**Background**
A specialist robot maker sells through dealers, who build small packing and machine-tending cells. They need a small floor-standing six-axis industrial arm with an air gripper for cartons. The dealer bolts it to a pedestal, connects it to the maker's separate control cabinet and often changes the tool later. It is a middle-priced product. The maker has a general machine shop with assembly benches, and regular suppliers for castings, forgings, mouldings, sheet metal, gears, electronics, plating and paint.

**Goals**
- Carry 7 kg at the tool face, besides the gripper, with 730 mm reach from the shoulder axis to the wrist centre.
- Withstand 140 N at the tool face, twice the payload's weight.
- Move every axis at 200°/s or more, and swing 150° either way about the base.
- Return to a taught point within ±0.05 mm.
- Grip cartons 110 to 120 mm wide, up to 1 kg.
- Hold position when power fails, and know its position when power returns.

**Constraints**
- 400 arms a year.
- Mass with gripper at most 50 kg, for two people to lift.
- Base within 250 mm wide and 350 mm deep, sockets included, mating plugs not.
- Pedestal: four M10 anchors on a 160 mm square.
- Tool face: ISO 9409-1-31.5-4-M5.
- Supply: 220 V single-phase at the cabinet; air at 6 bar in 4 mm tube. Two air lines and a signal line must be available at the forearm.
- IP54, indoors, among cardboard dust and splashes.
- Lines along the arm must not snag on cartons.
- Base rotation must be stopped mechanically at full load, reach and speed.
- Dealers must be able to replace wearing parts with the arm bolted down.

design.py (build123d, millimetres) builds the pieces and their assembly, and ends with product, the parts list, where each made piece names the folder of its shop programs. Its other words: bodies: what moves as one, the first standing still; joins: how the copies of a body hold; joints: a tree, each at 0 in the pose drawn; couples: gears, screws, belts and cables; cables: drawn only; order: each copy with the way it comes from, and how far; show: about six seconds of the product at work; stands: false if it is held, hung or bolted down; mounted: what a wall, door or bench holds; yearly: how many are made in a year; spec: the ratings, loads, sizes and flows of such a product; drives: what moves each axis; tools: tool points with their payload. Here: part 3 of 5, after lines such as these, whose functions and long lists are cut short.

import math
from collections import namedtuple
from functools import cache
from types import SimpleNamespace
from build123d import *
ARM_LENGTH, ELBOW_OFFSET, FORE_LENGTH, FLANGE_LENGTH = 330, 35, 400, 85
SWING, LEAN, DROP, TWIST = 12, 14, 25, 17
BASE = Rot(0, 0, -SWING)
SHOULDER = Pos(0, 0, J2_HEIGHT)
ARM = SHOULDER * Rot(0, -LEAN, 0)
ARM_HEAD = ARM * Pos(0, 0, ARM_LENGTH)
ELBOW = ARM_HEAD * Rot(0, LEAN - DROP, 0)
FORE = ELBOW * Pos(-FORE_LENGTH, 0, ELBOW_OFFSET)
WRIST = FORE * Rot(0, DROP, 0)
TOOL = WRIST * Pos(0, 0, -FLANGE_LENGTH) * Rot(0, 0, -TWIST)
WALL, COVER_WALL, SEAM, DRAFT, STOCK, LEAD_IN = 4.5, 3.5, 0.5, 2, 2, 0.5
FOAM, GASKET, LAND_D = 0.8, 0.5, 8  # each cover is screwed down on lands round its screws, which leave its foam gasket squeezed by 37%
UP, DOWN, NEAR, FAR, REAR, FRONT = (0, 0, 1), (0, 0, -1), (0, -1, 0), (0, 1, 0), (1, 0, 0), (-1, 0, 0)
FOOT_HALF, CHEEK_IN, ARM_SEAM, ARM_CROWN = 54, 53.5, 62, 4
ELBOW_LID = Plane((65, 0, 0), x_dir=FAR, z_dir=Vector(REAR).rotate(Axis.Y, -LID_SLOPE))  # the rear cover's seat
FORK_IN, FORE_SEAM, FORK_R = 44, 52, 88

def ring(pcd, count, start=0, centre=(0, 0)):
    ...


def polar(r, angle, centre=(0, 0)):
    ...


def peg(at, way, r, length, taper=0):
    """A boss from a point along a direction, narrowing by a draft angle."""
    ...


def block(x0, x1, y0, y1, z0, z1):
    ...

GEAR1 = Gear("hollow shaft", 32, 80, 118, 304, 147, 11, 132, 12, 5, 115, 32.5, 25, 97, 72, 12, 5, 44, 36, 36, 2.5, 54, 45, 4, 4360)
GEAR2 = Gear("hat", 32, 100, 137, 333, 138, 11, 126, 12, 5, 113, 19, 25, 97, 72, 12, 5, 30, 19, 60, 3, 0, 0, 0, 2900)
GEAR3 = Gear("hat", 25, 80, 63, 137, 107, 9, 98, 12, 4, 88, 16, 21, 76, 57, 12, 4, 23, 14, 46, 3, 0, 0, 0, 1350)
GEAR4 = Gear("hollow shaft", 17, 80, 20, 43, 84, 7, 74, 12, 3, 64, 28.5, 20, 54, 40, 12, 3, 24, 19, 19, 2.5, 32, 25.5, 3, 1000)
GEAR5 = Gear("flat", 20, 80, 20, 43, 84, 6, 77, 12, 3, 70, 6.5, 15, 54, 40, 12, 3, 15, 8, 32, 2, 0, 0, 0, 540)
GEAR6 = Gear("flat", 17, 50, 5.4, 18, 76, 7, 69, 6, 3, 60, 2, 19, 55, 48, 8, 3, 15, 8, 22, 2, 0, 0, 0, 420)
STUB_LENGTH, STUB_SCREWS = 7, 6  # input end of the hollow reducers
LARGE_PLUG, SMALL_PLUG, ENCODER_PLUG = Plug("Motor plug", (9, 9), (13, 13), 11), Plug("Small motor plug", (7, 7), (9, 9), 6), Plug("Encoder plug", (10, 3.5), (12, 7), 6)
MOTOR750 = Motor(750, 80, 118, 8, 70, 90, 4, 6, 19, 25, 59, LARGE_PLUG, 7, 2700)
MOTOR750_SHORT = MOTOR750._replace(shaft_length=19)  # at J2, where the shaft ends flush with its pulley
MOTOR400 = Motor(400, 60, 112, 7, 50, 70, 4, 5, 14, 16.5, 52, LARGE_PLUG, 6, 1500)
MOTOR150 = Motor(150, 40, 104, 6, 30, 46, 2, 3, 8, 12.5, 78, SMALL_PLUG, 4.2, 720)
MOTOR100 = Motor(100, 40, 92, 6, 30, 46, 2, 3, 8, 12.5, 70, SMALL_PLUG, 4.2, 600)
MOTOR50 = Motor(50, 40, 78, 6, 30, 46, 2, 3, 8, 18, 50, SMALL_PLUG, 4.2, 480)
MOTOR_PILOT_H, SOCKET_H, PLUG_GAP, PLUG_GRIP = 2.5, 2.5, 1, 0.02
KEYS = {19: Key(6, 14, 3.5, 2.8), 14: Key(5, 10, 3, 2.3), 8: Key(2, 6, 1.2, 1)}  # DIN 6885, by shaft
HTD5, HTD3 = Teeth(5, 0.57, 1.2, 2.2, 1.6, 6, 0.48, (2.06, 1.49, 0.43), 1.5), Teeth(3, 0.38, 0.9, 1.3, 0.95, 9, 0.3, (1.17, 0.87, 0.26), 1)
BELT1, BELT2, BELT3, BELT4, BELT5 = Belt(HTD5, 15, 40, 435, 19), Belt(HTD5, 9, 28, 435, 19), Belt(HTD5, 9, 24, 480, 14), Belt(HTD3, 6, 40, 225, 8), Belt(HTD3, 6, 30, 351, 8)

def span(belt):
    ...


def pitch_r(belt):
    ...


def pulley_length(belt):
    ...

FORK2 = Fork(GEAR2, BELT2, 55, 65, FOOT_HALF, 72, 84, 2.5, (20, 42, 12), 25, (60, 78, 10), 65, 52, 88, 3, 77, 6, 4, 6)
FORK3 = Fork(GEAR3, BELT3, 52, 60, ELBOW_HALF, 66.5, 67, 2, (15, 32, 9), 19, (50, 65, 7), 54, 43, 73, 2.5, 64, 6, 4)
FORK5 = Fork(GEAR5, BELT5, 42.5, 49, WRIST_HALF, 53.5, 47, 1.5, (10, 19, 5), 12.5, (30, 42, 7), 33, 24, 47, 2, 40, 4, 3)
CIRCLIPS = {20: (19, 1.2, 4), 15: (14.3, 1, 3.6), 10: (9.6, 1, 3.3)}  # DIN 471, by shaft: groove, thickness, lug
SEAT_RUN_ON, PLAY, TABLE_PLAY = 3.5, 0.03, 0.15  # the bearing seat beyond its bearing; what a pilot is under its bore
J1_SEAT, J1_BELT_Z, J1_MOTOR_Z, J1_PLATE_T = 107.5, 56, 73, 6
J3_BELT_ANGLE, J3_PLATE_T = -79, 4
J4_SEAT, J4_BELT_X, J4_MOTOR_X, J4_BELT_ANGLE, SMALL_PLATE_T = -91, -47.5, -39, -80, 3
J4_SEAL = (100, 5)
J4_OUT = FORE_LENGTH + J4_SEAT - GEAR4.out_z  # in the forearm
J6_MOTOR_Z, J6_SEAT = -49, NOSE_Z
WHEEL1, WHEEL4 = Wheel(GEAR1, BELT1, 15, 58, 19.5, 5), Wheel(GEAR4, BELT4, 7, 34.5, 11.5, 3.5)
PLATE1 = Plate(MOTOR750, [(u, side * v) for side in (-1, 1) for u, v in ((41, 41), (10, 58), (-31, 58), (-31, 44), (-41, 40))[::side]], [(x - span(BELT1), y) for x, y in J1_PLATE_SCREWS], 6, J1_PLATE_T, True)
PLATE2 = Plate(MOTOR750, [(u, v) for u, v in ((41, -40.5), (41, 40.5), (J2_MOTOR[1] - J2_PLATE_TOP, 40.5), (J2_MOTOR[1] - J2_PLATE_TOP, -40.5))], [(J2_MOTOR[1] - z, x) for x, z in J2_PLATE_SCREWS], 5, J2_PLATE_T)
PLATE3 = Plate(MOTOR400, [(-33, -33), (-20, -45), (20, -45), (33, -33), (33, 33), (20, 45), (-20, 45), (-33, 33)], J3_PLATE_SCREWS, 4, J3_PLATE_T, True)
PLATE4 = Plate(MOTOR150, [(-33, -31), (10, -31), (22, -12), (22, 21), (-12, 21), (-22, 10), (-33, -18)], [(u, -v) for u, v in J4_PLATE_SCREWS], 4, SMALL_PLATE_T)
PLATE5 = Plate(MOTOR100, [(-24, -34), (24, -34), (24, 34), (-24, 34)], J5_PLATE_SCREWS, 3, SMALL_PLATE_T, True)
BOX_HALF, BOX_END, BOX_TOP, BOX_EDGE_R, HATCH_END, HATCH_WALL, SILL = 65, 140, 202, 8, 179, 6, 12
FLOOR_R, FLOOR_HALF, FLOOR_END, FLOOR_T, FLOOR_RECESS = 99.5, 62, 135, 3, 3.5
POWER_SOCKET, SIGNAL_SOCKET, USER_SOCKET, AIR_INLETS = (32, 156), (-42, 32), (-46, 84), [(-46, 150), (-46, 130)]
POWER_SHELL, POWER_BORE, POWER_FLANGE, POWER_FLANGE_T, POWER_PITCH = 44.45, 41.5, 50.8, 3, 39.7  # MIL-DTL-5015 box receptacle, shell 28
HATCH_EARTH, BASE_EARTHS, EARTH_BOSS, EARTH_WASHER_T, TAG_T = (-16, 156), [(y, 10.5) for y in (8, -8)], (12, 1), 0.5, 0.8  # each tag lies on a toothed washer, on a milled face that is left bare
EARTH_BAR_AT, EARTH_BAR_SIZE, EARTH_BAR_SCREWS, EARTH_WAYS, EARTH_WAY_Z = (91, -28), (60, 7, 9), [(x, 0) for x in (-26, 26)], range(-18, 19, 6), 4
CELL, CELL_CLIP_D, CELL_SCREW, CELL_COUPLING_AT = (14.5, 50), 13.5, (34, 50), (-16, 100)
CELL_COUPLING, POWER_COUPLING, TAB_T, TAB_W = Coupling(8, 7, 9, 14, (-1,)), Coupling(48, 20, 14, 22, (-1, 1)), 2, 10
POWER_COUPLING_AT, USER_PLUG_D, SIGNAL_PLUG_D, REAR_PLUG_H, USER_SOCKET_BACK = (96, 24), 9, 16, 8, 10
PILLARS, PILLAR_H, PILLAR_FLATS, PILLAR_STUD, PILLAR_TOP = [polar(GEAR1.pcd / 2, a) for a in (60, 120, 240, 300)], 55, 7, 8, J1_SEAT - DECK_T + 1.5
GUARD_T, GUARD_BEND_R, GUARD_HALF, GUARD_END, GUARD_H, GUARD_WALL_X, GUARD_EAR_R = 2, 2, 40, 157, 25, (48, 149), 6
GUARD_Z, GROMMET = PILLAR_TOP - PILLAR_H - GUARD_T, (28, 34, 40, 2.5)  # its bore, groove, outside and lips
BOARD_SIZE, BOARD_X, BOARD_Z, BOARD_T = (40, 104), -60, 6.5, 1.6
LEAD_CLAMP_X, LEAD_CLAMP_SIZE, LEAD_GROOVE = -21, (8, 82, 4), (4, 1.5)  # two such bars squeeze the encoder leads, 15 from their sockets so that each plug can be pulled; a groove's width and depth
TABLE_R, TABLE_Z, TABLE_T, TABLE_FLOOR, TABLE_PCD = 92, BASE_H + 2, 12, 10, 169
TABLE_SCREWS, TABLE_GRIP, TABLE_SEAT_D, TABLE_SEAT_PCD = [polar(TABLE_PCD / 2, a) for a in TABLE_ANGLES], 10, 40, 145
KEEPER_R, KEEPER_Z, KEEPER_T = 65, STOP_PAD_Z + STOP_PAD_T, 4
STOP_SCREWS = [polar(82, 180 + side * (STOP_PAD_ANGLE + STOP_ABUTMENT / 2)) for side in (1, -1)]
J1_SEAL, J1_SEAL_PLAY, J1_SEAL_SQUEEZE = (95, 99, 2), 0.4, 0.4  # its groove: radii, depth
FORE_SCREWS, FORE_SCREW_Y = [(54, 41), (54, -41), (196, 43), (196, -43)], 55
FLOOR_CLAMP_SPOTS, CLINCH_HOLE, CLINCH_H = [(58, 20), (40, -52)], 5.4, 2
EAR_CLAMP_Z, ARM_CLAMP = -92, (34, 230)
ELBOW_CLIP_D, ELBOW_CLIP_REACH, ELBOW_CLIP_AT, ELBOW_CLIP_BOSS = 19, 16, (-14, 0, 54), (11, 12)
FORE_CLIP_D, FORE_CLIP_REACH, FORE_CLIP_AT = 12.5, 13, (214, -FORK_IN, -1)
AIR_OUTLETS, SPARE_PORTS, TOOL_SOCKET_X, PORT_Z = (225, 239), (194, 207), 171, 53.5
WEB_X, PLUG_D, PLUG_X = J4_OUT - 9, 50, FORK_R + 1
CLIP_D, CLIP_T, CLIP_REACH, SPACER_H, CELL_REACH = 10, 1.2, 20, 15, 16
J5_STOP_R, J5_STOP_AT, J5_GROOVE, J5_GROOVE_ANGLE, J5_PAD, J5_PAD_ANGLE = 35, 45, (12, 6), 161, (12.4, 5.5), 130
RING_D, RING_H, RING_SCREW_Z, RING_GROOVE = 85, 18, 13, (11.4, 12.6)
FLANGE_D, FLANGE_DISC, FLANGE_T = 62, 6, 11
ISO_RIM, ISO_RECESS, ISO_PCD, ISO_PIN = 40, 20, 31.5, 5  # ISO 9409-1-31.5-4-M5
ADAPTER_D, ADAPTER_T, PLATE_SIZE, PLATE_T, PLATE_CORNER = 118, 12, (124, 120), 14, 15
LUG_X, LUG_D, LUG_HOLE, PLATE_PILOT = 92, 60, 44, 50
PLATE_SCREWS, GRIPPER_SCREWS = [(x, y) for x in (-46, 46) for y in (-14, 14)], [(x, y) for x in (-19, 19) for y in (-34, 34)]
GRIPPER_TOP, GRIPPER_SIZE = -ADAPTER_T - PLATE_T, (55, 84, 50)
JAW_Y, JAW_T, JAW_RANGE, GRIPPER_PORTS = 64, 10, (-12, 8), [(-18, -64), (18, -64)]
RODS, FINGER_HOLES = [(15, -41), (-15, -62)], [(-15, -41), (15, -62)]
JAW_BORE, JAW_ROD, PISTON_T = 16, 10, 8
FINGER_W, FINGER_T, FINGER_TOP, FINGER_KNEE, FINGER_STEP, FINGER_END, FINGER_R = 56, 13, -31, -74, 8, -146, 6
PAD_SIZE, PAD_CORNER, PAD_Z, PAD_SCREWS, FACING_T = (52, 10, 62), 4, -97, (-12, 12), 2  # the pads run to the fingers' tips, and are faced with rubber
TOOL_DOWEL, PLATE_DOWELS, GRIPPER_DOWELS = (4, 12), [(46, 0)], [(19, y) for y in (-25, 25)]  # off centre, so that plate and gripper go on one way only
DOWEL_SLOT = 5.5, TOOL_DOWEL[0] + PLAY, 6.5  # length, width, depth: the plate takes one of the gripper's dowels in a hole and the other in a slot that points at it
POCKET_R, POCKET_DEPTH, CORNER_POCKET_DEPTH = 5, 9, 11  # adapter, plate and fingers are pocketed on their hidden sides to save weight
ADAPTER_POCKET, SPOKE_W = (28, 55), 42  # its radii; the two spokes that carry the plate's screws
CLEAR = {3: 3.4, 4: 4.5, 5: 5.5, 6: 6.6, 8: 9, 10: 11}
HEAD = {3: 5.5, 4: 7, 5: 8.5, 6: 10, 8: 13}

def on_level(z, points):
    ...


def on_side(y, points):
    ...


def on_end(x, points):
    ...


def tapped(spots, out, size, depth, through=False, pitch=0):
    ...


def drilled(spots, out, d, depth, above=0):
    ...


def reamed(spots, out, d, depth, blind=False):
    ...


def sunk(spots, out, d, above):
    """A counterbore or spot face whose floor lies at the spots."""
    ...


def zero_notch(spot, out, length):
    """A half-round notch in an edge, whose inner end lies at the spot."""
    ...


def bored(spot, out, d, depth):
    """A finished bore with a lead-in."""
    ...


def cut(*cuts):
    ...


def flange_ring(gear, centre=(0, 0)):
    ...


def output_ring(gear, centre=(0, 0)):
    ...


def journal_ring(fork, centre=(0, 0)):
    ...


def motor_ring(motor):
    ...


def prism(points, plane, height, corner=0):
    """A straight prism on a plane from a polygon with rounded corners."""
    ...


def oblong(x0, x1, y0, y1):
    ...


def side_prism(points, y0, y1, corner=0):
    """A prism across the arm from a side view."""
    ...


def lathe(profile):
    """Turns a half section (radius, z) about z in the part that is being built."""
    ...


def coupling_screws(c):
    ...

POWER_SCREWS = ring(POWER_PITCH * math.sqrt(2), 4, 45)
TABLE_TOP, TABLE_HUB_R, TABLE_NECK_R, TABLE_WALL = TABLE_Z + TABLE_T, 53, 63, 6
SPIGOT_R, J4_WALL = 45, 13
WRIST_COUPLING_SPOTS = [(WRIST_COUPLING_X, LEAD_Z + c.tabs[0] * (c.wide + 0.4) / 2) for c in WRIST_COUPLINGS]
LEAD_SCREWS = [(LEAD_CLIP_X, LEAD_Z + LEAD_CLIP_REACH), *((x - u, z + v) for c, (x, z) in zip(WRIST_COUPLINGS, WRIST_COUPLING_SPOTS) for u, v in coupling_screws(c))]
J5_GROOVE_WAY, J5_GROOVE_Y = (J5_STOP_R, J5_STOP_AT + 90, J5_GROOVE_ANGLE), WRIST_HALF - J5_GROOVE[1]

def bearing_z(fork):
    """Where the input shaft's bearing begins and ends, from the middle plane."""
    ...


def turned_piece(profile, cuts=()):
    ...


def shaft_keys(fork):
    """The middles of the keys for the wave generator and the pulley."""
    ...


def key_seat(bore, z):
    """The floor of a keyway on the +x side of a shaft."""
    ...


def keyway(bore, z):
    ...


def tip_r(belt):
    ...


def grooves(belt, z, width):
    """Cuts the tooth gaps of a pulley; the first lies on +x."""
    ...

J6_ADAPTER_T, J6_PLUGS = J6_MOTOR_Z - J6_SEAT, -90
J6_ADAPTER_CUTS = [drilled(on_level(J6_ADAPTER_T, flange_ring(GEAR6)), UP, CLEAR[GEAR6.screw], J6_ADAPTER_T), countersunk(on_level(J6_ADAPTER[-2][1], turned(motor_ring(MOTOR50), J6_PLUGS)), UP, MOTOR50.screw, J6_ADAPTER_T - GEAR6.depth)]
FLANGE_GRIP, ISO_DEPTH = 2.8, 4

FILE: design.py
FLANGE_PROFILE = [(0, 0.2 - GEAR6.recess_depth), ((GEAR6.recess - PLAY) / 2 - LEAD_IN, 0.2 - GEAR6.recess_depth), ((GEAR6.recess - PLAY) / 2, 0.2 - GEAR6.recess_depth + LEAD_IN), ((GEAR6.recess - PLAY) / 2, 0), (FLANGE_D / 2, 0), (FLANGE_D / 2, FLANGE_DISC - LEAD_IN),
                  (FLANGE_D / 2 - LEAD_IN, FLANGE_DISC), ((ISO_RIM - PLAY) / 2, FLANGE_DISC), ((ISO_RIM - PLAY) / 2, FLANGE_T - LEAD_IN), ((ISO_RIM - PLAY) / 2 - LEAD_IN, FLANGE_T), (ISO_RECESS / 2 + LEAD_IN, FLANGE_T), (ISO_RECESS / 2, FLANGE_T - LEAD_IN),
                  (ISO_RECESS / 2, FLANGE_T - ISO_DEPTH), (0, FLANGE_T - ISO_DEPTH)]
FLANGE_CUTS = [sunk(on_level(FLANGE_GRIP, output_ring(GEAR6)), UP, 6, FLANGE_DISC - FLANGE_GRIP), drilled(on_level(FLANGE_GRIP, output_ring(GEAR6)), UP, CLEAR[GEAR6.out_screw], FLANGE_GRIP),
               tapped(on_level(FLANGE_T, ring(ISO_PCD, 4, 45)), UP, 5, FLANGE_T + GEAR6.recess_depth, True), reamed(on_level(FLANGE_T, ring(ISO_PCD, 1)), UP, ISO_PIN, FLANGE_T + GEAR6.recess_depth),
               zero_notch((0, FLANGE_D / 2, FLANGE_DISC + 0.2), DOWN, FLANGE_DISC + 0.2)]


def make_tool_flange():  # its face is ISO 9409-1-31.5-4-M5
    return turned_piece(FLANGE_PROFILE, FLANGE_CUTS)


ADAPTER_PROFILE = [(0, -ADAPTER_T - 2), ((PLATE_PILOT - PLAY) / 2 - LEAD_IN, -ADAPTER_T - 2), ((PLATE_PILOT - PLAY) / 2, LEAD_IN - ADAPTER_T - 2), ((PLATE_PILOT - PLAY) / 2, -ADAPTER_T), (ADAPTER_D / 2, -ADAPTER_T), (ADAPTER_D / 2, -1), (ADAPTER_D / 2 - 1, 0),
                   ((ISO_RECESS - PLAY) / 2, 0), ((ISO_RECESS - PLAY) / 2, ISO_DEPTH - 1 - LEAD_IN), ((ISO_RECESS - PLAY) / 2 - LEAD_IN, ISO_DEPTH - 1), (0, ISO_DEPTH - 1)]
ADAPTER_GRIP, PLATE_GRIP, FINGER_GRIP = 8, 8, 7
ADAPTER_CUTS = [sunk(on_level(-ADAPTER_GRIP, ring(ISO_PCD, 4, 45)), DOWN, 9.5, ADAPTER_T + 2 - ADAPTER_GRIP), drilled(on_level(-ADAPTER_GRIP, ring(ISO_PCD, 4, 45)), DOWN, CLEAR[5], ADAPTER_GRIP),
                reamed(on_level(-ADAPTER_T - 2, ring(ISO_PCD, 1)), DOWN, ISO_PIN, ADAPTER_T + 2), tapped(on_level(-ADAPTER_T, PLATE_SCREWS), DOWN, 6, ADAPTER_T, True),
                reamed(on_level(-ADAPTER_T, PLATE_DOWELS), DOWN, TOOL_DOWEL[0], TOOL_DOWEL[1] / 2, True)]

def adapter_pockets():
    with BuildSketch() as pockets:
        Circle(ADAPTER_POCKET[1])
        Circle(ADAPTER_POCKET[0], mode=Mode.SUBTRACT)
        Rectangle(ADAPTER_D, SPOKE_W, mode=Mode.SUBTRACT)
        fillet([v for v in pockets.vertices() if abs(abs(v.Y) - SPOKE_W / 2) < 0.01], POCKET_R)
    return pockets.sketch


def make_tool_adapter():
    with BuildPart() as adapter:
        lathe(ADAPTER_PROFILE)
        extrude(Plane.XY.offset(-ADAPTER_T) * adapter_pockets(), amount=POCKET_DEPTH, dir=UP, mode=Mode.SUBTRACT)
        cut(*ADAPTER_CUTS)
    return adapter.part


def tool_plate_outline():
    with BuildSketch() as outline:
        RectangleRounded(*PLATE_SIZE, PLATE_CORNER)
        with Locations((LUG_X / 2, 0)):
            SlotCenterToCenter(LUG_X, LUG_D)
        fillet([v for v in outline.vertices() if abs(v.X - PLATE_SIZE[0] / 2) < 0.1 and abs(v.Y) < LUG_D / 2 + 1], 8)
    return outline.face()


TOOL_PLATE_CUTS = [
    bored((0, 0, -ADAPTER_T), UP, PLATE_PILOT, 2.5), bored((LUG_X, 0, -ADAPTER_T), UP, LUG_HOLE, PLATE_T),
    sunk(on_level(GRIPPER_TOP + PLATE_GRIP, GRIPPER_SCREWS), UP, 9.5, PLATE_T - PLATE_GRIP), drilled(on_level(GRIPPER_TOP + PLATE_GRIP, GRIPPER_SCREWS), UP, CLEAR[5], PLATE_GRIP),
    sunk(on_level(-ADAPTER_T - PLATE_GRIP, PLATE_SCREWS), DOWN, 11, PLATE_T - PLATE_GRIP), drilled(on_level(-ADAPTER_T - PLATE_GRIP, PLATE_SCREWS), DOWN, CLEAR[6], PLATE_GRIP),
    reamed(on_level(-ADAPTER_T, PLATE_DOWELS), UP, TOOL_DOWEL[0], TOOL_DOWEL[1] / 2, True), reamed(on_level(GRIPPER_TOP, GRIPPER_DOWELS[:1]), DOWN, TOOL_DOWEL[0], TOOL_DOWEL[1] / 2, True),
]


PLATE_POCKETS = [
    (oblong(-37, 37, -20, 20), POCKET_DEPTH), *((oblong(-12, 12, s * 28, s * 56), CORNER_POCKET_DEPTH) for s in (1, -1)),
    *((oblong(r * 27, r * 57, s * 23, s * 55), CORNER_POCKET_DEPTH) for r in (1, -1) for s in (1, -1)),
]


def dowel_slot():
    with BuildSketch() as slot:
        with Locations(GRIPPER_DOWELS[1]):
            SlotOverall(*DOWEL_SLOT[:2], rotation=90)
    return slot.face()


def make_tool_plate():
    with BuildPart() as plate:
        extrude(Plane.XY.offset(GRIPPER_TOP) * tool_plate_outline(), amount=PLATE_T, dir=UP)
        add([prism(pocket, Plane.XY.offset(GRIPPER_TOP), depth, POCKET_R) for pocket, depth in PLATE_POCKETS], mode=Mode.SUBTRACT)
        extrude(Plane.XY.offset(GRIPPER_TOP) * dowel_slot(), amount=DOWEL_SLOT[2], dir=UP, mode=Mode.SUBTRACT)
        cut(*TOOL_PLATE_CUTS)
    return plate.part


PAD_Y = -JAW_Y - FINGER_STEP
FINGER_SIDE = [(-JAW_Y, FINGER_TOP), (-JAW_Y - FINGER_T, FINGER_TOP), (-JAW_Y - FINGER_T, FINGER_KNEE + 2), (PAD_Y - FINGER_T, FINGER_KNEE + 2 - FINGER_STEP), (PAD_Y - FINGER_T, FINGER_END), (PAD_Y, FINGER_END), (PAD_Y, FINGER_KNEE - 2 - FINGER_STEP), (-JAW_Y, FINGER_KNEE - 2)]
PAD_HOLES, FINGER_POCKET = [(x, PAD_Z) for x in PAD_SCREWS], oblong(4 - FINGER_W / 2, FINGER_W / 2 - 4, FINGER_END + 4, PAD_Z - 10)
FINGER_CUTS = [
    sunk(on_side(-JAW_Y - FINGER_GRIP, FINGER_HOLES), NEAR, 15, FINGER_T - FINGER_GRIP), drilled(on_side(-JAW_Y - FINGER_GRIP, FINGER_HOLES), NEAR, CLEAR[6], FINGER_GRIP), drilled(on_side(-JAW_Y - FINGER_T, RODS), NEAR, JAW_ROD, FINGER_T),
    sunk(on_side(PAD_Y - FINGER_GRIP, PAD_HOLES), NEAR, 11, FINGER_T - FINGER_GRIP), drilled(on_side(PAD_Y - FINGER_GRIP, PAD_HOLES), NEAR, CLEAR[5], FINGER_GRIP),
]


def make_finger():
    with BuildPart() as finger:
        add(prism(FINGER_SIDE, Plane.YZ.offset(-FINGER_W / 2), FINGER_W))
        fillet(finger.edges().filter_by(Axis.Y).group_by(Axis.Z)[0], FINGER_R)
        add(side_prism(FINGER_POCKET, PAD_Y, PAD_Y - POCKET_DEPTH, POCKET_R), mode=Mode.SUBTRACT)
        cut(*FINGER_CUTS)
    return finger.part


PAD_INSERT = 5, 6, 8  # brass, set in hot: thread, outside, length
PAD_CUTS = [drilled(on_side(PAD_Y, PAD_HOLES), NEAR, PAD_INSERT[1], PAD_SIZE[1])]
PAD_OUTLINE = oblong(-PAD_SIZE[0] / 2, PAD_SIZE[0] / 2, FINGER_END, FINGER_END + PAD_SIZE[2])
PAD_POCKET, PAD_POCKET_DEPTH = oblong(3 - PAD_SIZE[0] / 2, PAD_SIZE[0] / 2 - 3, FINGER_END + 4, PAD_Z - 8), 6


def make_finger_pad():
    with BuildPart() as pad:
        add(side_prism(PAD_OUTLINE, PAD_Y, PAD_Y + PAD_SIZE[1], PAD_CORNER))
        add(side_prism(PAD_POCKET, PAD_Y, PAD_Y + PAD_POCKET_DEPTH, POCKET_R), mode=Mode.SUBTRACT)
        cut(*PAD_CUTS)
    return pad.part


def make_pad_facing():  # nitrile, with a friction of about 0.7 on card: 84 N of hold against the 21 that a 1 kg carton asks at full speed
    with BuildPart() as sheet:
        add(prism(PAD_OUTLINE, Plane.XY, FACING_T, PAD_CORNER))
    return sheet.part


# ---------------------------------------------------------------- bought: strain wave reducers; z = 0 is the seat, the output faces +z
def reducer_sizes(g):
    """Flexspline radius, where its teeth begin and end, the underside of the output, the raceway, and the top of the housing."""
    cup = round(0.35 * g.body)
    return cup, 2.5 - g.depth, 2.5 - g.depth + round(0.32 * cup), g.out_z - 2.4 * g.out_screw - 2, g.out_z - 6.5, g.out_z - 4


def output_cuts(g):
    return [drilled(on_level(g.out_z, output_ring(g)), UP, g.out_screw, 2.2 * g.out_screw)]


def stub_cuts(g):
    return [drilled(on_level(-g.depth - STUB_LENGTH, ring(g.stub_pcd, STUB_SCREWS)), DOWN, g.stub_screw, STUB_LENGTH - 0.5)] if g.stub else []


def make_reducer_housing(g):  # circular spline and the outer ring of the crossed-roller bearing
    cup, low, high, under, race, top = reducer_sizes(g)
    body, ring_r, back = g.body / 2 - 0.01, g.out_d / 2 + 0.05, 2 - g.depth
    return turned_piece([(g.hub / 2 + 0.05, -g.depth), (body - LEAD_IN, -g.depth), (body, LEAD_IN - g.depth), (body, 0), (g.od / 2, 0), (g.od / 2, g.flange), (body, g.flange), (body, top), (ring_r, top), (ring_r, race + 1.2), (ring_r - 1.2, race), (ring_r, race - 1.2),
                         (ring_r, under - 0.5), (cup + 0.1, under - 0.5), (cup + 0.1, back), (g.hub / 2 + 0.05, back)], [drilled(on_level(g.flange, flange_ring(g)), UP, CLEAR[g.screw], g.flange)])


def make_reducer_output(g):  # flexspline and the inner ring of the crossed-roller bearing
    cup, low, high, under, race, top = reducer_sizes(g)
    r, floor = g.out_d / 2 - 0.01, g.out_z - g.recess_depth
    return turned_piece([(cup - 0.8, low), (cup, low), (cup, under), (r, under), (r, race - 1.2), (r - 1.2, race), (r, race + 1.2), (r, g.out_z - LEAD_IN), (r - LEAD_IN, g.out_z), (g.recess / 2, g.out_z), (g.recess / 2, floor), (g.hub / 2 + 1, floor),
                         (g.hub / 2 + 1, under), (cup - 0.8, under)], output_cuts(g))


def hub_keyway(bore, z0, z1):
    key = KEYS[bore]
    add(block(0, bore / 2 + key.hub_depth, -key.width / 2, key.width / 2, z0, z1), mode=Mode.SUBTRACT)


def make_wave_generator(g):
    cup, low, high, *_ = reducer_sizes(g)
    top, end = g.out_z - g.recess_depth - 5, -g.depth - STUB_LENGTH
    stub = [(g.bore / 2, end), (g.stub / 2 - 0.01, end), (g.stub / 2 - 0.01, -g.depth - 0.5), (g.hub / 2, -g.depth - 0.5)] if g.stub else [(g.bore / 2, -g.depth), (g.hub / 2, -g.depth)]
    with BuildPart() as wave:
        lathe([*stub, (g.hub / 2, low), (cup - 0.9, low), (cup - 0.9, high), (g.hub / 2, high), (g.hub / 2, top), (g.bore / 2, top)])
        cut(*stub_cuts(g))
        if not g.stub:
            hub_keyway(g.bore, -g.depth, top)
    return wave.part


# ---------------------------------------------------------------- bought: servo motors; z = 0 is the flange, the shaft points to +z, the sockets to +x
def motor_bays(m):
    """Where the stator's case ends, and where the brake ends and the encoder begins."""
    return -round(0.56 * m.length), -round(0.84 * m.length)


def motor_cuts(m):
    return [drilled(on_level(0, motor_ring(m)), UP, m.screw, m.flange)]


def plug_tongue(plug, grip=0):
    u, v = (size / 2 + grip for size in plug.tongue)
    return [(-u, -v), (u, -v), (u, v - 1.5), (u - 1.5, v), (-u, v)]  # one corner is cut off as its key


def motor_plugs(m):
    return m.plug, ENCODER_PLUG  # power and brake, encoder


def plug_places(m):
    return [side * (plug.body[1] + PLUG_GAP) / 2 for side, plug in zip((1, -1), motor_plugs(m))]


def plug_seats(m):
    return [Plane((m.frame / 2 + SOCKET_H, y, -m.plug_at), x_dir=UP, z_dir=REAR) for y in plug_places(m)]


@cache
def motor_body(m):
    half, (brake, encoder), shaft = m.frame / 2, motor_bays(m), m.shaft / 2 + 0.05
    with BuildPart() as body:
        add([prism(oblong(-half, half, -half, half), Plane.XY.offset(-m.length), m.length, m.frame / 20), peg((0, 0, 0), UP, m.pilot / 2 - 0.01, MOTOR_PILOT_H)])
        with BuildSketch(Plane.XY.offset(-m.flange)) as reliefs:
            with PolarLocations(0.85 * m.frame, 4, 45):
                Rectangle(m.frame / 2, m.frame)
        extrude(reliefs.sketch, amount=-m.length, mode=Mode.SUBTRACT)
        add(block(half - 1, half + SOCKET_H, -ENCODER_PLUG.body[1] - PLUG_GAP, m.plug.body[1] + PLUG_GAP, -m.plug_at - 7, -m.plug_at + 7))
        add([peg((0, 0, MOTOR_PILOT_H), DOWN, shaft, m.length - 2), peg((0, 0, -m.flange - 2), DOWN, m.frame / 4 + 0.5, -brake - m.flange - 6), peg((0, 0, brake - 6), DOWN, m.frame / 3 + 0.5, 4), peg((0, 0, encoder - 3), DOWN, m.frame / 4 + 0.5, 3)], mode=Mode.SUBTRACT)
        add([prism(plug_tongue(plug), seat, -4) for plug, seat in zip(motor_plugs(m), plug_seats(m))], mode=Mode.SUBTRACT)
        cut(*motor_cuts(m))
    return body.part


def motor_bay(m, z0, z1):
    with BuildPart() as bay:
        add(motor_body(m))
        add(block(-m.frame, m.frame, -m.frame, m.frame, z0, z1), mode=Mode.INTERSECT)
    return bay.part


def make_motor_stator(m):
    return motor_bay(m, motor_bays(m)[0], MOTOR_PILOT_H)


def make_motor_brake(m):
    return motor_bay(m, *motor_bays(m))


def make_motor_encoder(m):
    return motor_bay(m, -m.length, motor_bays(m)[1])


def motor_key(m):
    return m.shaft_length - 1.5 - KEYS[m.shaft].length / 2


def shaft_end_cuts(m):
    size = 3 if m.shaft < 10 else 5
    return [drilled([(0, 0, m.shaft_length)], UP, size, 2.5 * size)]


def make_motor_rotor(m):  # with its magnets, brake disc and code disc
    brake, encoder = motor_bays(m)
    with BuildPart() as rotor:
        add([peg((0, 0, m.shaft_length), DOWN, m.shaft / 2 - 0.005, m.shaft_length - encoder + 5), peg((0, 0, -m.flange - 2.05), DOWN, m.frame / 4, -brake - m.flange - 6.1), peg((0, 0, brake - 6.5), DOWN, m.frame / 3, 3), peg((0, 0, encoder - 4), DOWN, m.frame / 4, 1)])
        keyway(m.shaft, motor_key(m))
        cut(*shaft_end_cuts(m))
    return rotor.part


def make_motor_plug(plug):  # its seal is drawn free
    u, v = (size / 2 for size in plug.body)
    with BuildPart() as body:
        add([prism(oblong(-u, u, -v, v), Plane.XY, plug.high, 1.5), prism(plug_tongue(plug, PLUG_GRIP), Plane.XY, -3.8)])
    return body.part


def coupling_tongue(c, grip=0):
    """Along x, from the joint of plug and socket."""
    v, h = c.wide / 2 - 1 + grip, c.high / 2 - 1 + grip
    return prism([(y, c.high / 2 + z) for y, z in ((-v, -h), (v, -h), (v, h - 1.5), (v - 1.5, h), (-v, h))], Plane.YZ, c.socket / 2 - 10 * grip)


def make_line_plug(c):  # its seal is drawn free
    with BuildPart() as plug:
        add([block(-c.plug, 0, -c.wide / 2, c.wide / 2, 0.3, c.high), coupling_tongue(c, PLUG_GRIP)])
    return plug.part


def make_line_socket(c):
    with BuildPart() as socket:
        add(block(0, c.socket, -c.wide / 2, c.wide / 2, 0, c.high))
        add([prism(oblong(x - TAB_W / 2, x + TAB_W / 2, y + math.copysign(TAB_W / 2, y), 0), Plane.XY, TAB_T, 3) for x, y in coupling_screws(c)])
        add(coupling_tongue(c), mode=Mode.SUBTRACT)
        cut(drilled(on_level(TAB_T, coupling_screws(c)), UP, CLEAR[4], TAB_T))
    return socket.part


def rear_tongue(d, z=0, grip=0):
    """Of a round plug that goes into the back of a panel socket at z; a flat is its key."""
    r = d / 2 - 1.5 + grip
    with BuildPart() as tongue:
        add(peg((0, 0, z), UP, r, 4 - 10 * grip))
        add(block(r - 1, d, -d, d, z, z + 4), mode=Mode.SUBTRACT)
    return tongue.part


def make_rear_plug(d):  # its seal is drawn free
    with BuildPart() as plug:
        add([peg((0, 0, 0), DOWN, d / 2, REAR_PLUG_H), rear_tongue(d, grip=PLUG_GRIP)])
    return plug.part


# ---------------------------------------------------------------- bought: belts, pulleys, bearings, seals
def set_screw_size(belt):
    return (4 if belt.form is HTD5 else 3), 6


def set_screw_z(belt, hub):
    return pulley_length(belt) + hub / 2 if hub else pulley_length(belt) / 2


def hub_r(belt):
    return belt.bore / 2 + set_screw_size(belt)[1] + 0.5


def pulley_cuts(belt, hub=0):
    r = hub_r(belt) if hub else tip_r(belt)
    return [drilled([(0, r, set_screw_z(belt, hub))], FAR, set_screw_size(belt)[0], r - belt.bore / 2 + 0.5)]


@cache
def make_pulley(belt, inner=True, outer=True, hub=0):
    """With an inner and an outer flange, or one only, so that an endless belt slides on from the side. At J2 the two pulleys guide the belt by one edge each."""
    rim, length, tip, flange, bore = belt.form.rim - 0.2, pulley_length(belt), tip_r(belt), pitch_r(belt) + belt.form.back + 0.3, belt.bore / 2
    low = [(flange, 0), (flange, rim), (tip, rim)] if inner else [(tip, 0)]
    high = [(tip, length - rim), (flange, length - rim), (flange, length)] if outer else [(tip, length)]
    boss = [(hub_r(belt), length), (hub_r(belt), length + hub)] if hub else []
    with BuildPart() as pulley:
        lathe([(bore, 0), *low, *high, *boss, (bore, length + hub)])
        grooves(belt, rim * inner, length - rim * (inner + outer))
        hub_keyway(belt.bore, 0, length + hub)
        cut(*pulley_cuts(belt, hub))
    return pulley.part


def make_belt(belt):
    """Round two like pulleys, at the origin and on +x."""
    form, r, run = belt.form, pitch_r(belt), span(belt)

    def spot(s, depth):
        lap, s = divmod(s, belt.length / 2)
        x, y = (s, r - depth) if s < run else polar(r - depth, 90 - math.degrees((s - run) / r), (run, 0))
        return (run - x, -y) if lap else (x, y)

    high, crown, foot = form.tooth
    flank = [*(polar(crown, angle, (0, high - crown)) for angle in (70, 35)), (crown, 0.7 * foot), (crown + 0.8 * foot, -0.04)]
    tooth = [(side * u, form.under + h) for side in (-1, 1) for u, h in flank[::side]]
    with BuildPart() as band:
        with BuildSketch() as loop:
            with Locations((run / 2, 0)):
                SlotCenterToCenter(run, 2 * (r + form.back))
            Polygon(*[spot((k + 0.5) * form.pitch + u, depth) for k in range(belt.length // form.pitch) for u, depth in tooth][::-1], align=None, mode=Mode.SUBTRACT)
        extrude(loop.sketch, amount=belt.width / 2, both=True)
    return band.part


def make_key(bore):
    with BuildPart() as key:
        with BuildSketch():
            SlotOverall(KEYS[bore].length, KEYS[bore].width)
        extrude(amount=KEYS[bore].width)
    return key.part


def make_circlip(shaft):
    groove, t, lug = CIRCLIPS[shaft]
    with BuildPart() as clip:
        with BuildSketch():
            with Locations((0, 0.13 * lug)):
                Circle(groove / 2 + 0.5 * lug)
            with Locations((0, -groove / 2 - lug / 2 + 0.5)):
                Rectangle(2.6 * lug, lug + 3)
            Circle(groove / 2 + lug, mode=Mode.INTERSECT)
            Circle(groove / 2, mode=Mode.SUBTRACT)
            Rectangle(0.8 * lug, groove + 2 * lug, align=(Align.CENTER, Align.MAX), mode=Mode.SUBTRACT)
        extrude(amount=t)
    return clip.part


def raceway(r, width):
    return [(r, width / 2 - 1), (r - 0.8, width / 2), (r, width / 2 + 1)]


def make_inner_ring(bore, outside, width):
    land = bore / 2 + 0.16 * (outside - bore)
    return turned_piece([(bore / 2, 0), (land, 0), *raceway(land, width), (land, width), (bore / 2, width)])


def make_outer_ring(bore, outside, width):  # with its balls and shields
    inner, shoulder = bore / 2 + 0.16 * (outside - bore) + 0.05, outside / 2 - 0.16 * (outside - bore)
    return turned_piece([(inner, 0.3), (shoulder, 0.3), (shoulder, 0), (outside / 2, 0), (outside / 2, width), (shoulder, width), (shoulder, width - 0.3), (inner, width - 0.3), *raceway(inner, width)[::-1]])


def make_j1_seal():
    """It lies in its groove, with room to spread, and the shoulder's skirt presses its lip down."""
    inner, outer, depth = J1_SEAL[0] + J1_SEAL_PLAY, J1_SEAL[1] - J1_SEAL_PLAY, J1_SEAL[2]
    lip = depth + 1 + J1_SEAL_SQUEEZE
    return turned_piece([(inner, 0), (outer, 0), (outer, depth - 0.5), (inner + 1.5, depth - 0.5), (outer, lip - 0.5), (outer - 0.7, lip), (inner, depth)])


def make_j4_seal():
    """Drawn free: its lip is spread by the elbow's spigot, and its rubber jacket is pressed into the forearm."""
    r, outer, w = SPIGOT_R, J4_SEAL[0] / 2 + 0.1, J4_SEAL[1]
    return turned_piece([(r + 1, 0), (outer, 0), (outer, w), (outer - 1.3, w), (outer - 1.3, 1.4), (r + 1.7, 1.4), (r + 1.7, w - 0.5), (r + 1, w - 0.5), (r - 0.4, w - 1.5)])


def make_hole_plug():  # drawn free, 2% over its hole
    r = PLUG_D / 2
    return turned_piece([(0, 1.5), (r + 2, 1.5), (r + 3, 0), (r + 0.5, 0), (r + 0.5, -4.5), (r - 0.6, -6), (r - 1.8, -6), (r - 1.8, 0), (0, 0)])


# ---------------------------------------------------------------- bought: sockets, fittings, clips; z = 0 is the face that they sit on
def fitting(profile, flats=0, high=0, pins=(), plug=0):
    """A round body with a hexagon at its foot, holes for its contacts, and room in its back for a plug."""
    with BuildPart() as body:
        lathe(profile)
        if flats:
            with BuildSketch() as nut:
                RegularPolygon(flats / 2, 6, major_radius=False)
                Circle(flats / 4, mode=Mode.SUBTRACT)
            extrude(nut.sketch, amount=high)
        if plug:
            add(rear_tongue(plug, profile[0][1]), mode=Mode.SUBTRACT)
        cut(*pins)
    return body.part


def make_panel_socket(shell_d, thread_d, flats, poles):
    r, neck = shell_d / 2, thread_d / 2
    return fitting([(0, -HATCH_WALL), (neck, -HATCH_WALL), (neck, 0), (r, 0), (r, 22), (r - 1.5, 22), (r - 1.5, 10), (r - 3, 10), (r - 3, 20), (0, 20)], flats, 5, [drilled(on_level(20, ring(shell_d - 9.5, 16) + ring(shell_d - 17, poles - 16)), UP, 1.2, 8)], SIGNAL_PLUG_D)


def make_power_socket():
    r, half, pins = POWER_SHELL / 2, POWER_FLANGE / 2, [(0, 0), *ring(10, 6), *ring(20, 12), *ring(30, 18)]
    with BuildPart() as socket:
        add(prism(oblong(-half, half, -half, half), Plane.XY, POWER_FLANGE_T, 5))
        lathe([(0, -HATCH_WALL), (POWER_BORE / 2 - 0.1, -HATCH_WALL), (POWER_BORE / 2 - 0.1, 0), (r, 0), (r, 22), (r - 2, 22), (r - 2, 8), (r - 4, 8), (r - 4, 20), (0, 20)])
        cut(drilled(on_level(20, pins), UP, 1.6, 8), drilled(on_level(POWER_FLANGE_T, POWER_SCREWS), UP, 3.7, POWER_FLANGE_T))
    return socket.part


def make_user_socket():
    return fitting([(0, -USER_SOCKET_BACK), (5, -USER_SOCKET_BACK), (5, -6.5), (6, -6.5), (6, 0), (8, 0), (8, 22), (6, 22), (6, 13), (4.2, 13), (4.2, 21), (0, 21)], 17, 6, [drilled(on_level(21, ring(5.5, 7) + [(0, 0)]), UP, 1, 7)], USER_PLUG_D)


def make_socket_cap():
    with BuildPart() as cap:
        lathe([(8, 0), (11, 0), (11, 7), (9, 9), (4, 9), (4, 12), (0, 12), (0, 6), (8, 6)])
        cut(drilled(on_level(9, ring(23, 18)), UP, 2, 9))
    return cap.part


SWITCH_OUTLET = (24, 14)  # how far out and how high the leads leave the plug


def make_switch_plug():  # angled, to lie low over the forearm; its skirt goes into the socket
    with BuildPart() as plug:
        lathe([(8, 0), (11, 0), (11, 8), (9, 8), (9, 20), (0, 20), (0, 6), (4.4, 6), (4.4, -2), (5.8, -2), (5.8, 6), (8, 6)])
        add(peg((0, 0, SWITCH_OUTLET[1]), FRONT, 5.5, SWITCH_OUTLET[0]))
    return plug.part


def make_air_union():
    return fitting([(2, -16), (3.4, -16), (3.4, -7), (4, -7), (4, 0), (5, 0), (5, 18), (3.2, 18), (3.2, 20), (4.8, 20), (4.8, 21.5), (2, 21.5), (2, 6), (1.25, 6), (1.25, -4), (2, -4)], 11, 6)


def make_flow_control():
    return fitting([(1.25, -4), (2.5, -4), (2.5, 0), (4.5, 0), (4.5, 7), (6.5, 7), (6.5, 22), (3.2, 22), (3.2, 25), (6, 25), (6, 27), (2, 27), (2, 12), (1.25, 12)], 10, 5)


def make_brake_button():  # its plunger lies sunk in the bezel, so that only a fingertip presses it
    return fitting([(0, -20), (5, -20), (5, -12), (6, -12), (6, 0), (7.5, 0), (7.5, 1.2), (6.7, 2), (4.7, 2), (4.7, -1.5), (4.4, -1.5), (4.4, 0), (0, 0)])


def make_cell():
    return turned_piece(oblong(0, CELL[0] / 2, -CELL[1] / 2, CELL[1] / 2))


def make_p_clip(d, reach):
    """Its screw is on z; what it holds runs along y at x = reach."""
    t = CLIP_T
    with BuildPart() as clip:
        with BuildSketch(Plane.XZ) as section:
            with Locations((reach, d / 2 + t)):
                Circle(d / 2 + t)
            Polygon(*oblong(-5, reach, 0, 2 * t), align=None)
            with Locations((reach, d / 2 + t)):
                Circle(d / 2, mode=Mode.SUBTRACT)
        extrude(section.sketch, amount=5, both=True)
        fillet(clip.edges().filter_by(Axis.Z).group_by(Axis.X)[0], 4)
        cut(drilled([(0, 0, 2 * t)], UP, 4.4, 2 * t))
    return clip.part


def make_spacer():
    return turned_piece(oblong(2.15, 4, 0, SPACER_H))


def make_ring_terminal():
    with BuildPart() as terminal:
        add([peg((0, 0, 0), UP, 4, TAG_T), block(0, 8, -1.5, 1.5, 0, TAG_T), peg((7, 0, 2), REAR, 2, 8)])
        cut(drilled([(0, 0, TAG_T)], UP, 4.3, TAG_T))
    return terminal.part


def make_toothed_washer():  # drawn flat
    with BuildPart() as washer:
        lathe(oblong(2.15, 4, 0, EARTH_WASHER_T))
        cut(drilled(on_level(EARTH_WASHER_T, ring(8, 8)), UP, 1.6, EARTH_WASHER_T))
    return washer.part


def make_earth_bar():  # with the heads of its clamping screws
    long, wide, high = EARTH_BAR_SIZE
    with BuildPart() as bar:
        add([block(-long / 2, long / 2, -wide / 2, wide / 2, 0, high), *(peg((x, 0, high), UP, 2.5, 3) for x in EARTH_WAYS)])
        add([block(x - 0.4, x + 0.4, -wide / 2, wide / 2, high + 2, high + 3) for x in EARTH_WAYS], mode=Mode.SUBTRACT)
        cut(drilled(on_level(high, EARTH_BAR_SCREWS), UP, CLEAR[4], high), drilled([(x, wide / 2, EARTH_WAY_Z) for x in EARTH_WAYS], FAR, 3, wide - 1))
    return bar.part


def make_grommet():
    bore, groove, outside, lip = GROMMET[0] / 2, GROMMET[1] / 2, GROMMET[2] / 2, GROMMET[3]
    with BuildPart() as grommet:
        lathe([(bore, -lip), (outside, -lip), (outside, 0), (groove, 0), (groove, GUARD_T), (outside, GUARD_T), (outside, GUARD_T + lip), (bore, GUARD_T + lip)])
        fillet([e for e in grommet.edges().filter_by(GeomType.CIRCLE) if abs(e.radius - bore) < 0.01], lip)
    return grommet.part


def make_pillar():  # z = 0 is its shoulder
    with BuildPart() as pillar:
        with BuildSketch() as section:
            RegularPolygon(PILLAR_FLATS / 2, 6, major_radius=False)
        extrude(section.sketch, amount=PILLAR_H)
        add(peg((0, 0, 0), DOWN, 2, PILLAR_STUD))
        cut(drilled([(0, 0, PILLAR_H)], UP, 4, 10))
    return pillar.part


# ---------------------------------------------------------------- bought: wide air gripper
GRIPPER_CUTS = [drilled(on_level(GRIPPER_TOP, GRIPPER_SCREWS), UP, 5, 8.5), drilled(on_end(GRIPPER_SIZE[0] / 2, GRIPPER_PORTS), REAR, 5, 4.5)]
JAW_CUTS = [drilled(on_side(-JAW_Y, FINGER_HOLES), NEAR, 6, JAW_T)]
SWITCH_Z, PINION_CAP_R, GRIPPER_SIDE_HOLES = (-54, -68), 10, [(y, z) for y in (-32, 32) for z in (-48, -70)]


def make_gripper_body():
    w, length, high = GRIPPER_SIZE
    with BuildPart() as body:
        add(side_prism(oblong(-w / 2, w / 2, GRIPPER_TOP - high, GRIPPER_TOP), -length / 2, length / 2, 2))
        for side in (1, -1):  # each jaw has a piston and a guide rod
            add([peg((side * x, -length / 2, z), FAR, JAW_ROD / 2 + 0.03, length) for x, z in RODS], mode=Mode.SUBTRACT)
            add(peg((side * RODS[0][0], -side * (JAW_RANGE[1] + PISTON_T / 2), RODS[0][1]), (0, side, 0), JAW_BORE / 2 + 0.03, PISTON_T + JAW_RANGE[1] - JAW_RANGE[0]), mode=Mode.SUBTRACT)
        add([block(-w / 2, 4 - w / 2, -length / 2, length / 2, z - 2, z + 2) for z in SWITCH_Z], mode=Mode.SUBTRACT)
        add([peg((w / 2, y, z), FRONT, 1, 12) for y, z in GRIPPER_PORTS], mode=Mode.SUBTRACT)
        with BuildPart(mode=Mode.SUBTRACT):  # the seam round the pinion's cap
            add(peg((w / 2, 0, GRIPPER_TOP - high / 2), FRONT, PINION_CAP_R + 1, 1))
            add(peg((w / 2, 0, GRIPPER_TOP - high / 2), FRONT, PINION_CAP_R, 1), mode=Mode.SUBTRACT)
        cut(*GRIPPER_CUTS, drilled(on_level(GRIPPER_TOP, GRIPPER_DOWELS), UP, TOOL_DOWEL[0], TOOL_DOWEL[1] / 2 + 0.5), drilled(on_end(w / 2, GRIPPER_SIDE_HOLES), REAR, 4, 4))
    return body.part


def make_gripper_jaw():
    w, length, high = GRIPPER_SIZE
    with BuildPart() as jaw:
        add(side_prism(oblong(1 - w / 2, w / 2 - 1, GRIPPER_TOP - high + 1, GRIPPER_TOP - 2), -JAW_Y, JAW_T - JAW_Y, 4))
        add([peg((x, -JAW_Y, z), FAR, JAW_ROD / 2, JAW_Y + length / 2 + JAW_RANGE[0] - 1) for x, z in RODS])
        add(peg((RODS[0][0], -PISTON_T / 2, RODS[0][1]), FAR, JAW_BORE / 2, PISTON_T))
        cut(*JAW_CUTS)
    return jaw.part


def make_reed_switch():
    with BuildPart() as switch:
        Box(4, 22, 4)
    return switch.part


# ---------------------------------------------------------------- bought: screws and pins
@cache
def make_screw(standard, d, length):
    r, head, key = d / 2, HEAD[d] / 2, {3: 2.5, 4: 3, 5: 4, 6: 5, 8: 6}[d]
    top, profile = {"ISO4762": (d, [(r, 0), (head, 0), (head, 0.9 * d), (head - 0.1 * d, d)]), "ISO10642": (0, [(r, -0.62 * d), (1.12 * d, 0)]), "ISO4026": (0, [(r, 0)]),
                    "ISO7380": (0.55 * d, [(r, 0), (0.95 * d, 0), (0.95 * d, 0.08 * d), (0.86 * d, 0.22 * d), (0.65 * d, 0.41 * d), (0.38 * d, 0.55 * d)])}[standard]
    with BuildPart() as screw:
        lathe([(0, -length), (r - 0.12 * d, -length), (r, 0.12 * d - length), *profile, (0, top)])
        with BuildSketch(Plane.XY.offset(top)):
            RegularPolygon((key if top == d else 0.55 * d) / 2, 6, major_radius=False)
        extrude(amount=-0.5 * d, mode=Mode.SUBTRACT)
    return screw.part


def make_large_washer():
    return turned_piece(oblong(1.6, 4.5, 0, 0.8))


def make_dowel(d, length):
    c = d / 10
    return turned_piece([(0, 0), (d / 2 - c, 0), (d / 2, c), (d / 2, length - c), (d / 2 - c, length), (0, length)])


def make_clinch_nut():
    return turned_piece([(2, -0.9), (CLINCH_HOLE / 2, -0.9), (CLINCH_HOLE / 2, 0), (3.95, 0), (3.95, CLINCH_H), (2, CLINCH_H)])


def make_insert():
    size, outside, length = PAD_INSERT
    return turned_piece(oblong(size / 2, outside / 2, -length, 0))


def make_standoff():
    return turned_piece(oblong(1.5, 2.1, 0, BOARD_Z - FLOOR_RECESS + FLOOR_T))


# ---------------------------------------------------------------- where the pieces go
FLOOR, LID, SQUEEZED = Location(), ELBOW * ELBOW_LID.location, Pos(0, 0, GASKET / 2)


def facing(frame, at, out, across=None):
    return frame * Plane(at, x_dir=across, z_dir=out).location


def each(frame, spots, out):
    return [facing(frame, spot, out) for spot in spots]


def round_at(frame, z, points, out=UP):
    return each(frame, on_level(z, points), out)


def belt_stage(drive, belt, face, pulley, sockets):
    """drive: z along the driven axis, x toward the motor. Both pulleys are turned to meet the belt's teeth."""
    step, at = 360 / belt.teeth, drive * Pos(span(belt), 0, face)
    rotor = at * Rot(0, 0, 90 - (0.5 - span(belt) / belt.form.pitch) % 1 * step)
    return SimpleNamespace(plate=at, motor=at * Rot(0, 0, sockets), rotor=rotor, pulley=rotor * Pos(0, 0, pulley - face), belt=drive * Pos(0, 0, pulley + pulley_length(belt) / 2), shaft=drive * Rot(0, 0, 90 - step / 2))


def fork_joint(fork, outer, inner, toward, face, sockets):
    near, seat = facing(outer, (0, 0, 0), NEAR, REAR), Pos(0, 0, fork.face - fork.gear.out_z)
    j = belt_stage(near * Rot(0, 0, toward), fork.belt, face, fork.pulley, sockets)
    j.near, j.far, j.housing, j.output, j.wave = near, facing(outer, (0, 0, 0), FAR, REAR), facing(inner, (0, 0, 0), NEAR, REAR) * seat, near * seat, j.shaft * seat
    j.bearing, j.support, j.driven = near * Pos(0, 0, bearing_z(fork)[0]), j.far * Pos(0, 0, fork.half - fork.support[2]), j.shaft * Pos(0, 0, fork.pulley)
    j.circlip, j.keys = j.bearing * Pos(0, 0, -CIRCLIPS[fork.shaft_bearing[0]][1]), [j.shaft * key_seat(fork.belt.bore, z).location for z in shaft_keys(fork)]
    return j


J1 = belt_stage(facing(BASE, (0, 0, 0), DOWN, REAR), BELT1, -J1_MOTOR_Z, -J1_BELT_Z - pulley_length(BELT1) / 2, -90)
J1.housing, J1.output, J1.wave = BASE * Pos(0, 0, J1_SEAT), Pos(0, 0, J1_SEAT), J1.shaft * Rot(180, 0, 0) * Pos(0, 0, J1_SEAT)
J2 = fork_joint(FORK2, SHOULDER, ARM, -90, FORK2.floor, 90)
J3 = fork_joint(FORK3, ARM_HEAD, ELBOW, J3_BELT_ANGLE, ARM_SEAM, 0)
J4 = belt_stage(facing(ELBOW, (0, 0, ELBOW_OFFSET), FRONT, (0, *polar(1, J4_BELT_ANGLE))), BELT4, -J4_MOTOR_X, -J4_BELT_X - pulley_length(BELT4) / 2, 180)
J4.housing = J4.output = facing(ELBOW, (J4_SEAT, 0, ELBOW_OFFSET), FRONT, FAR)
J4.wave = J4.shaft * Pos(0, 0, -J4_SEAT)
J1.driven, J4.driven = (j.wave * Pos(0, 0, -w.gear.depth - STUB_LENGTH - w.reach) for j, w in ((J1, WHEEL1), (J4, WHEEL4)))
J5 = fork_joint(FORK5, FORE, WRIST, 0, FORK5.floor, 0)
J6 = SimpleNamespace(housing=facing(WRIST, (0, 0, J6_SEAT), DOWN, REAR), plate=facing(WRIST, (0, 0, J6_MOTOR_Z), DOWN, REAR))
J6.motor = J6.rotor = J6.plate * Rot(0, 0, J6_PLUGS)

J6.output, J6.wave = J6.housing * Rot(0, 0, TWIST), J6.housing * Rot(0, 0, J6_PLUGS)
FLANGE = J6.output * Pos(0, 0, GEAR6.out_z)
DRIVES = {"J1": (J1, GEAR1, MOTOR750), "J2": (J2, GEAR2, MOTOR750_SHORT), "J3": (J3, GEAR3, MOTOR400), "J4": (J4, GEAR4, MOTOR150), "J5": (J5, GEAR5, MOTOR100), "J6": (J6, GEAR6, MOTOR50)}
for j, _, m in DRIVES.values():
    j.key, j.plugs = j.rotor * key_seat(m.shaft, motor_key(m)).location, [j.motor * seat.location for seat in plug_seats(m)]
PLUGGED = [(name, plug, place) for name, (j, _, m) in DRIVES.items() for plug, place in zip(motor_plugs(m), j.plugs)]

FLOOR_PLATE, BOARD, HATCH_IN = BASE * Pos(0, 0, FLOOR_RECESS - FLOOR_T), BASE * Pos(BOARD_X, 0, BOARD_Z), HATCH_END - HATCH_WALL
CELL_CLIP, LEAD_CLIP = facing(BASE, (HATCH_IN, *CELL_SCREW), FRONT, FAR), facing(FORE, *on_side(FORK5.floor, LEAD_SCREWS[:1]), FAR, DOWN)
CELL_JOINT, WRIST_JOINTS = facing(BASE, (HATCH_IN, *CELL_COUPLING_AT), FRONT, DOWN), [facing(FORE, spot, FAR, FRONT) for spot in on_side(FORK5.floor, WRIST_COUPLING_SPOTS)]
POWER_JOINT, EARTH_BAR = facing(BASE, (*POWER_COUPLING_AT, FLOOR_RECESS + CLINCH_H), UP, FRONT), BASE * Pos(*EARTH_BAR_AT, FLOOR_RECESS + CLINCH_H)
EARTH_SEATS = [facing(BASE, (HATCH_IN - EARTH_BOSS[1], *HATCH_EARTH), FRONT, FAR), *(facing(BASE, (BOX_END, y, z), REAR, (0, math.copysign(1, y), 1)) for y, z in BASE_EARTHS)]
EARTH_TAGS, POWER_INLET, SIGNAL_INLET = [seat * Pos(0, 0, EARTH_WASHER_T) for seat in EARTH_SEATS], facing(BASE, (HATCH_END, *POWER_SOCKET), REAR, FAR), facing(BASE, (HATCH_END, *SIGNAL_SOCKET), REAR)
GUARD, ELBOW_CLIP, FORE_CLIP = BASE * Pos(0, 0, GUARD_Z), facing(ELBOW, ELBOW_CLIP_AT, REAR, UP), facing(FORE, FORE_CLIP_AT, FAR, DOWN)
LEAD_CLAMP = BASE * Pos(LEAD_CLAMP_X, 0, BOARD_Z + LEAD_CLAMP_SIZE[2])
J5_PADS = [WRIST * Plane.XZ.offset(-J5_GROOVE_Y - J5_PAD[1] / 2).location * Rot(0, 0, J5_GROOVE_WAY[1]) * Rot(turn, 0, 0) for turn in (0, 180)]
J5_PIN = facing(FORE, *on_side(FORE_SEAM, [polar(J5_STOP_R, J5_STOP_AT)]), FAR)
TOOL_DOWELS = round_at(TOOL, -ADAPTER_T - TOOL_DOWEL[1] / 2, PLATE_DOWELS) + round_at(TOOL, GRIPPER_TOP - TOOL_DOWEL[1] / 2, GRIPPER_DOWELS)
FLOOR_CLAMPS = [facing(BASE, spot, UP, FAR) for spot in on_level(FLOOR_RECESS + CLINCH_H, FLOOR_CLAMP_SPOTS)]
CLAMPS = [facing(SHOULDER, (0, FORK2.floor, EAR_CLAMP_Z), FAR, REAR), facing(ARM, *on_side(ARM_SEAM, [ARM_CLAMP]), FAR, REAR)]
SPACER = facing(FORE, *on_side(-FORE_SCREW_Y, FORE_SCREWS[:1]), NEAR, REAR) * Rot(0, 0, 105)
CABLE_CLIP = SPACER * Pos(0, 0, SPACER_H)
TOOL_SOCKET, JAWS = FORE * Pos(TOOL_SOCKET_X, 0, PORT_Z - 0.5), [TOOL, TOOL * Rot(0, 0, 180)]
USER_SOCKETS, J6_SHAFT_END = [facing(BASE, (HATCH_END, *USER_SOCKET), REAR), TOOL_SOCKET], J6.rotor * Pos(0, 0, MOTOR50.shaft_length)
USER_PLUGS, SIGNAL_PLUG = [socket * Pos(0, 0, -USER_SOCKET_BACK) for socket in USER_SOCKETS], SIGNAL_INLET * Pos(0, 0, -HATCH_WALL)
UNIONS = each(BASE, on_end(HATCH_END, AIR_INLETS), REAR) + round_at(FORE, PORT_Z, [(x, 0) for x in AIR_OUTLETS])
FLOW_CONTROLS = each(TOOL, on_end(GRIPPER_SIZE[0] / 2, GRIPPER_PORTS), REAR)

# ---------------------------------------------------------------- screws, by their job: standard, thread, length, body, places
# The cap screws of the drives are of class 12.9. The earth screws go in dry, on toothed washers. So do the pad screws, which have a nylon patch, and the screws of the nylon clips and sockets:
# thread locker cracks plastics. All others go in with a medium thread locker, which also seals the holes that are tapped through.
CAP, FLAT, SET, BUTTON = "ISO4762", "ISO10642", "ISO4026", "ISO7380"
Screws = namedtuple("Screws", "standard d length body places")


def reducer_screws(name, housing_body, housing_length, output_body, grip, output_length):
    j, g, _ = DRIVES[name]
    return {f"{name} housing screw": Screws(CAP, g.screw, housing_length, housing_body, round_at(j.housing, g.flange, flange_ring(g))),
            f"{name} output screw": Screws(CAP, g.out_screw, output_length, output_body, round_at(j.output, g.out_z + grip, output_ring(g)))}


def set_screw(pulley, belt, body, hub=0):
    size, length = set_screw_size(belt)
    return Screws(SET, size, length, body, each(pulley, [(0, belt.bore / 2 + length, set_screw_z(belt, hub))], FAR))


def motor_screws(name, body, plate, belt, motor_length, plate_length, behind=False, head=CAP):
    j = DRIVES[name][0]
    return {f"{name} motor screw": Screws(FLAT, plate.motor.screw, motor_length, body, round_at(j.plate, plate.t, motor_ring(plate.motor))),
            f"{name} plate screw": Screws(head, plate.screw, plate_length, body, round_at(j.plate, 0, plate.slots, DOWN) if behind else round_at(j.plate, plate.t, plate.slots)),
            f"{name} motor set screw": set_screw(j.pulley, belt, f"{name} rotor")}


def fork_screws(name, fork, outer, inner, housing_length, output_length, journal_length):
    j = DRIVES[name][0]
    return {**reducer_screws(name, inner, housing_length, outer, fork.floor + fork.bush_t - fork.face, output_length), f"{name} input set screw": set_screw(j.driven, fork.belt, f"{name} input", fork.hub),
            f"{name} journal screw": Screws(CAP, fork.journal_screw, journal_length, outer, round_at(j.far, fork.floor + fork.journal_t, journal_ring(fork)))}


def wheel_screws(name, wheel, length):
    return {f"{name} wheel screw": Screws(CAP, wheel.gear.stub_screw, length, f"{name} input", round_at(DRIVES[name][0].driven, wheel.heads, ring(wheel.gear.stub_pcd, STUB_SCREWS), DOWN))}


def cover_screws(name, body, frame, points, seat, length, clips=0):
    """Both sides; with one clip, the first near screw is longer and also holds a cable clip."""
    near = each(frame, on_side(-seat, points), NEAR)
    return {f"{name} near screw": Screws(CAP, 4, length, body, near[clips:]), f"{name} far screw": Screws(CAP, 4, length, body, each(frame, on_side(seat, points), FAR)),
            **{f"{name} clip screw": Screws(CAP, 4, length + 15, body, [place * Pos(0, 0, SPACER_H + 2 * CLIP_T)]) for place in near[:clips]}}


SCREWS = {
    **reducer_screws("J1", "base", 20, "shoulder", TABLE_FLOOR, 20), **motor_screws("J1", "base", PLATE1, BELT1, 12, 16), **wheel_screws("J1", WHEEL1, 20),
    **fork_screws("J2", FORK2, "shoulder", "upper arm", 20, 20, 10), **motor_screws("J2", "shoulder", PLATE2, BELT2, 12, 14, head=BUTTON),
    **fork_screws("J3", FORK3, "upper arm", "elbow", 16, 16, 8), **motor_screws("J3", "upper arm", PLATE3, BELT3, 10, 10),
    **reducer_screws("J4", "elbow", 14, "forearm", J4_OUT - WEB_X, 14), **motor_screws("J4", "elbow", PLATE4, BELT4, 8, 10, True), **wheel_screws("J4", WHEEL4, 14),
    **fork_screws("J5", FORK5, "forearm", "wrist", 12, 12, 6), **motor_screws("J5", "forearm", PLATE5, BELT5, 8, 8),
    **reducer_screws("J6", "wrist", 25, "flange", FLANGE_GRIP, 8), "J6 housing screw": Screws(CAP, GEAR6.screw, 25, "wrist", round_at(J6.housing, RING_SCREW_Z, flange_ring(GEAR6))),
    "J6 motor screw": Screws(FLAT, MOTOR50.screw, 8, "wrist", each(J6.plate, J6_ADAPTER_CUTS[1].spots, UP)),
    "J6 hub screw": Screws(CAP, 3, 6, "J6 rotor", [J6_SHAFT_END * Pos(0, 0, 0.8)]),
    "Shoulder screw": Screws(CAP, 8, 20, "shoulder", round_at(FLOOR, TABLE_TOP + TABLE_GRIP, TABLE_SCREWS)), "J1 stop screw": Screws(FLAT, 5, 16, "base", round_at(BASE, KEEPER_Z + KEEPER_T, STOP_SCREWS)),
    "Guard screw": Screws(BUTTON, 4, 8, "base", round_at(GUARD, 0, PILLARS, DOWN)), "Power socket screw": Screws(CAP, 3, 8, "base", round_at(POWER_INLET, POWER_FLANGE_T, POWER_SCREWS)),
    "Cell socket screw": Screws(CAP, 4, 8, "base", round_at(CELL_JOINT, TAB_T, coupling_screws(CELL_COUPLING))), "Wrist socket screw": Screws(CAP, 4, 6, "forearm", each(FORE, on_side(FORK5.floor + TAB_T, LEAD_SCREWS[1:]), FAR)),
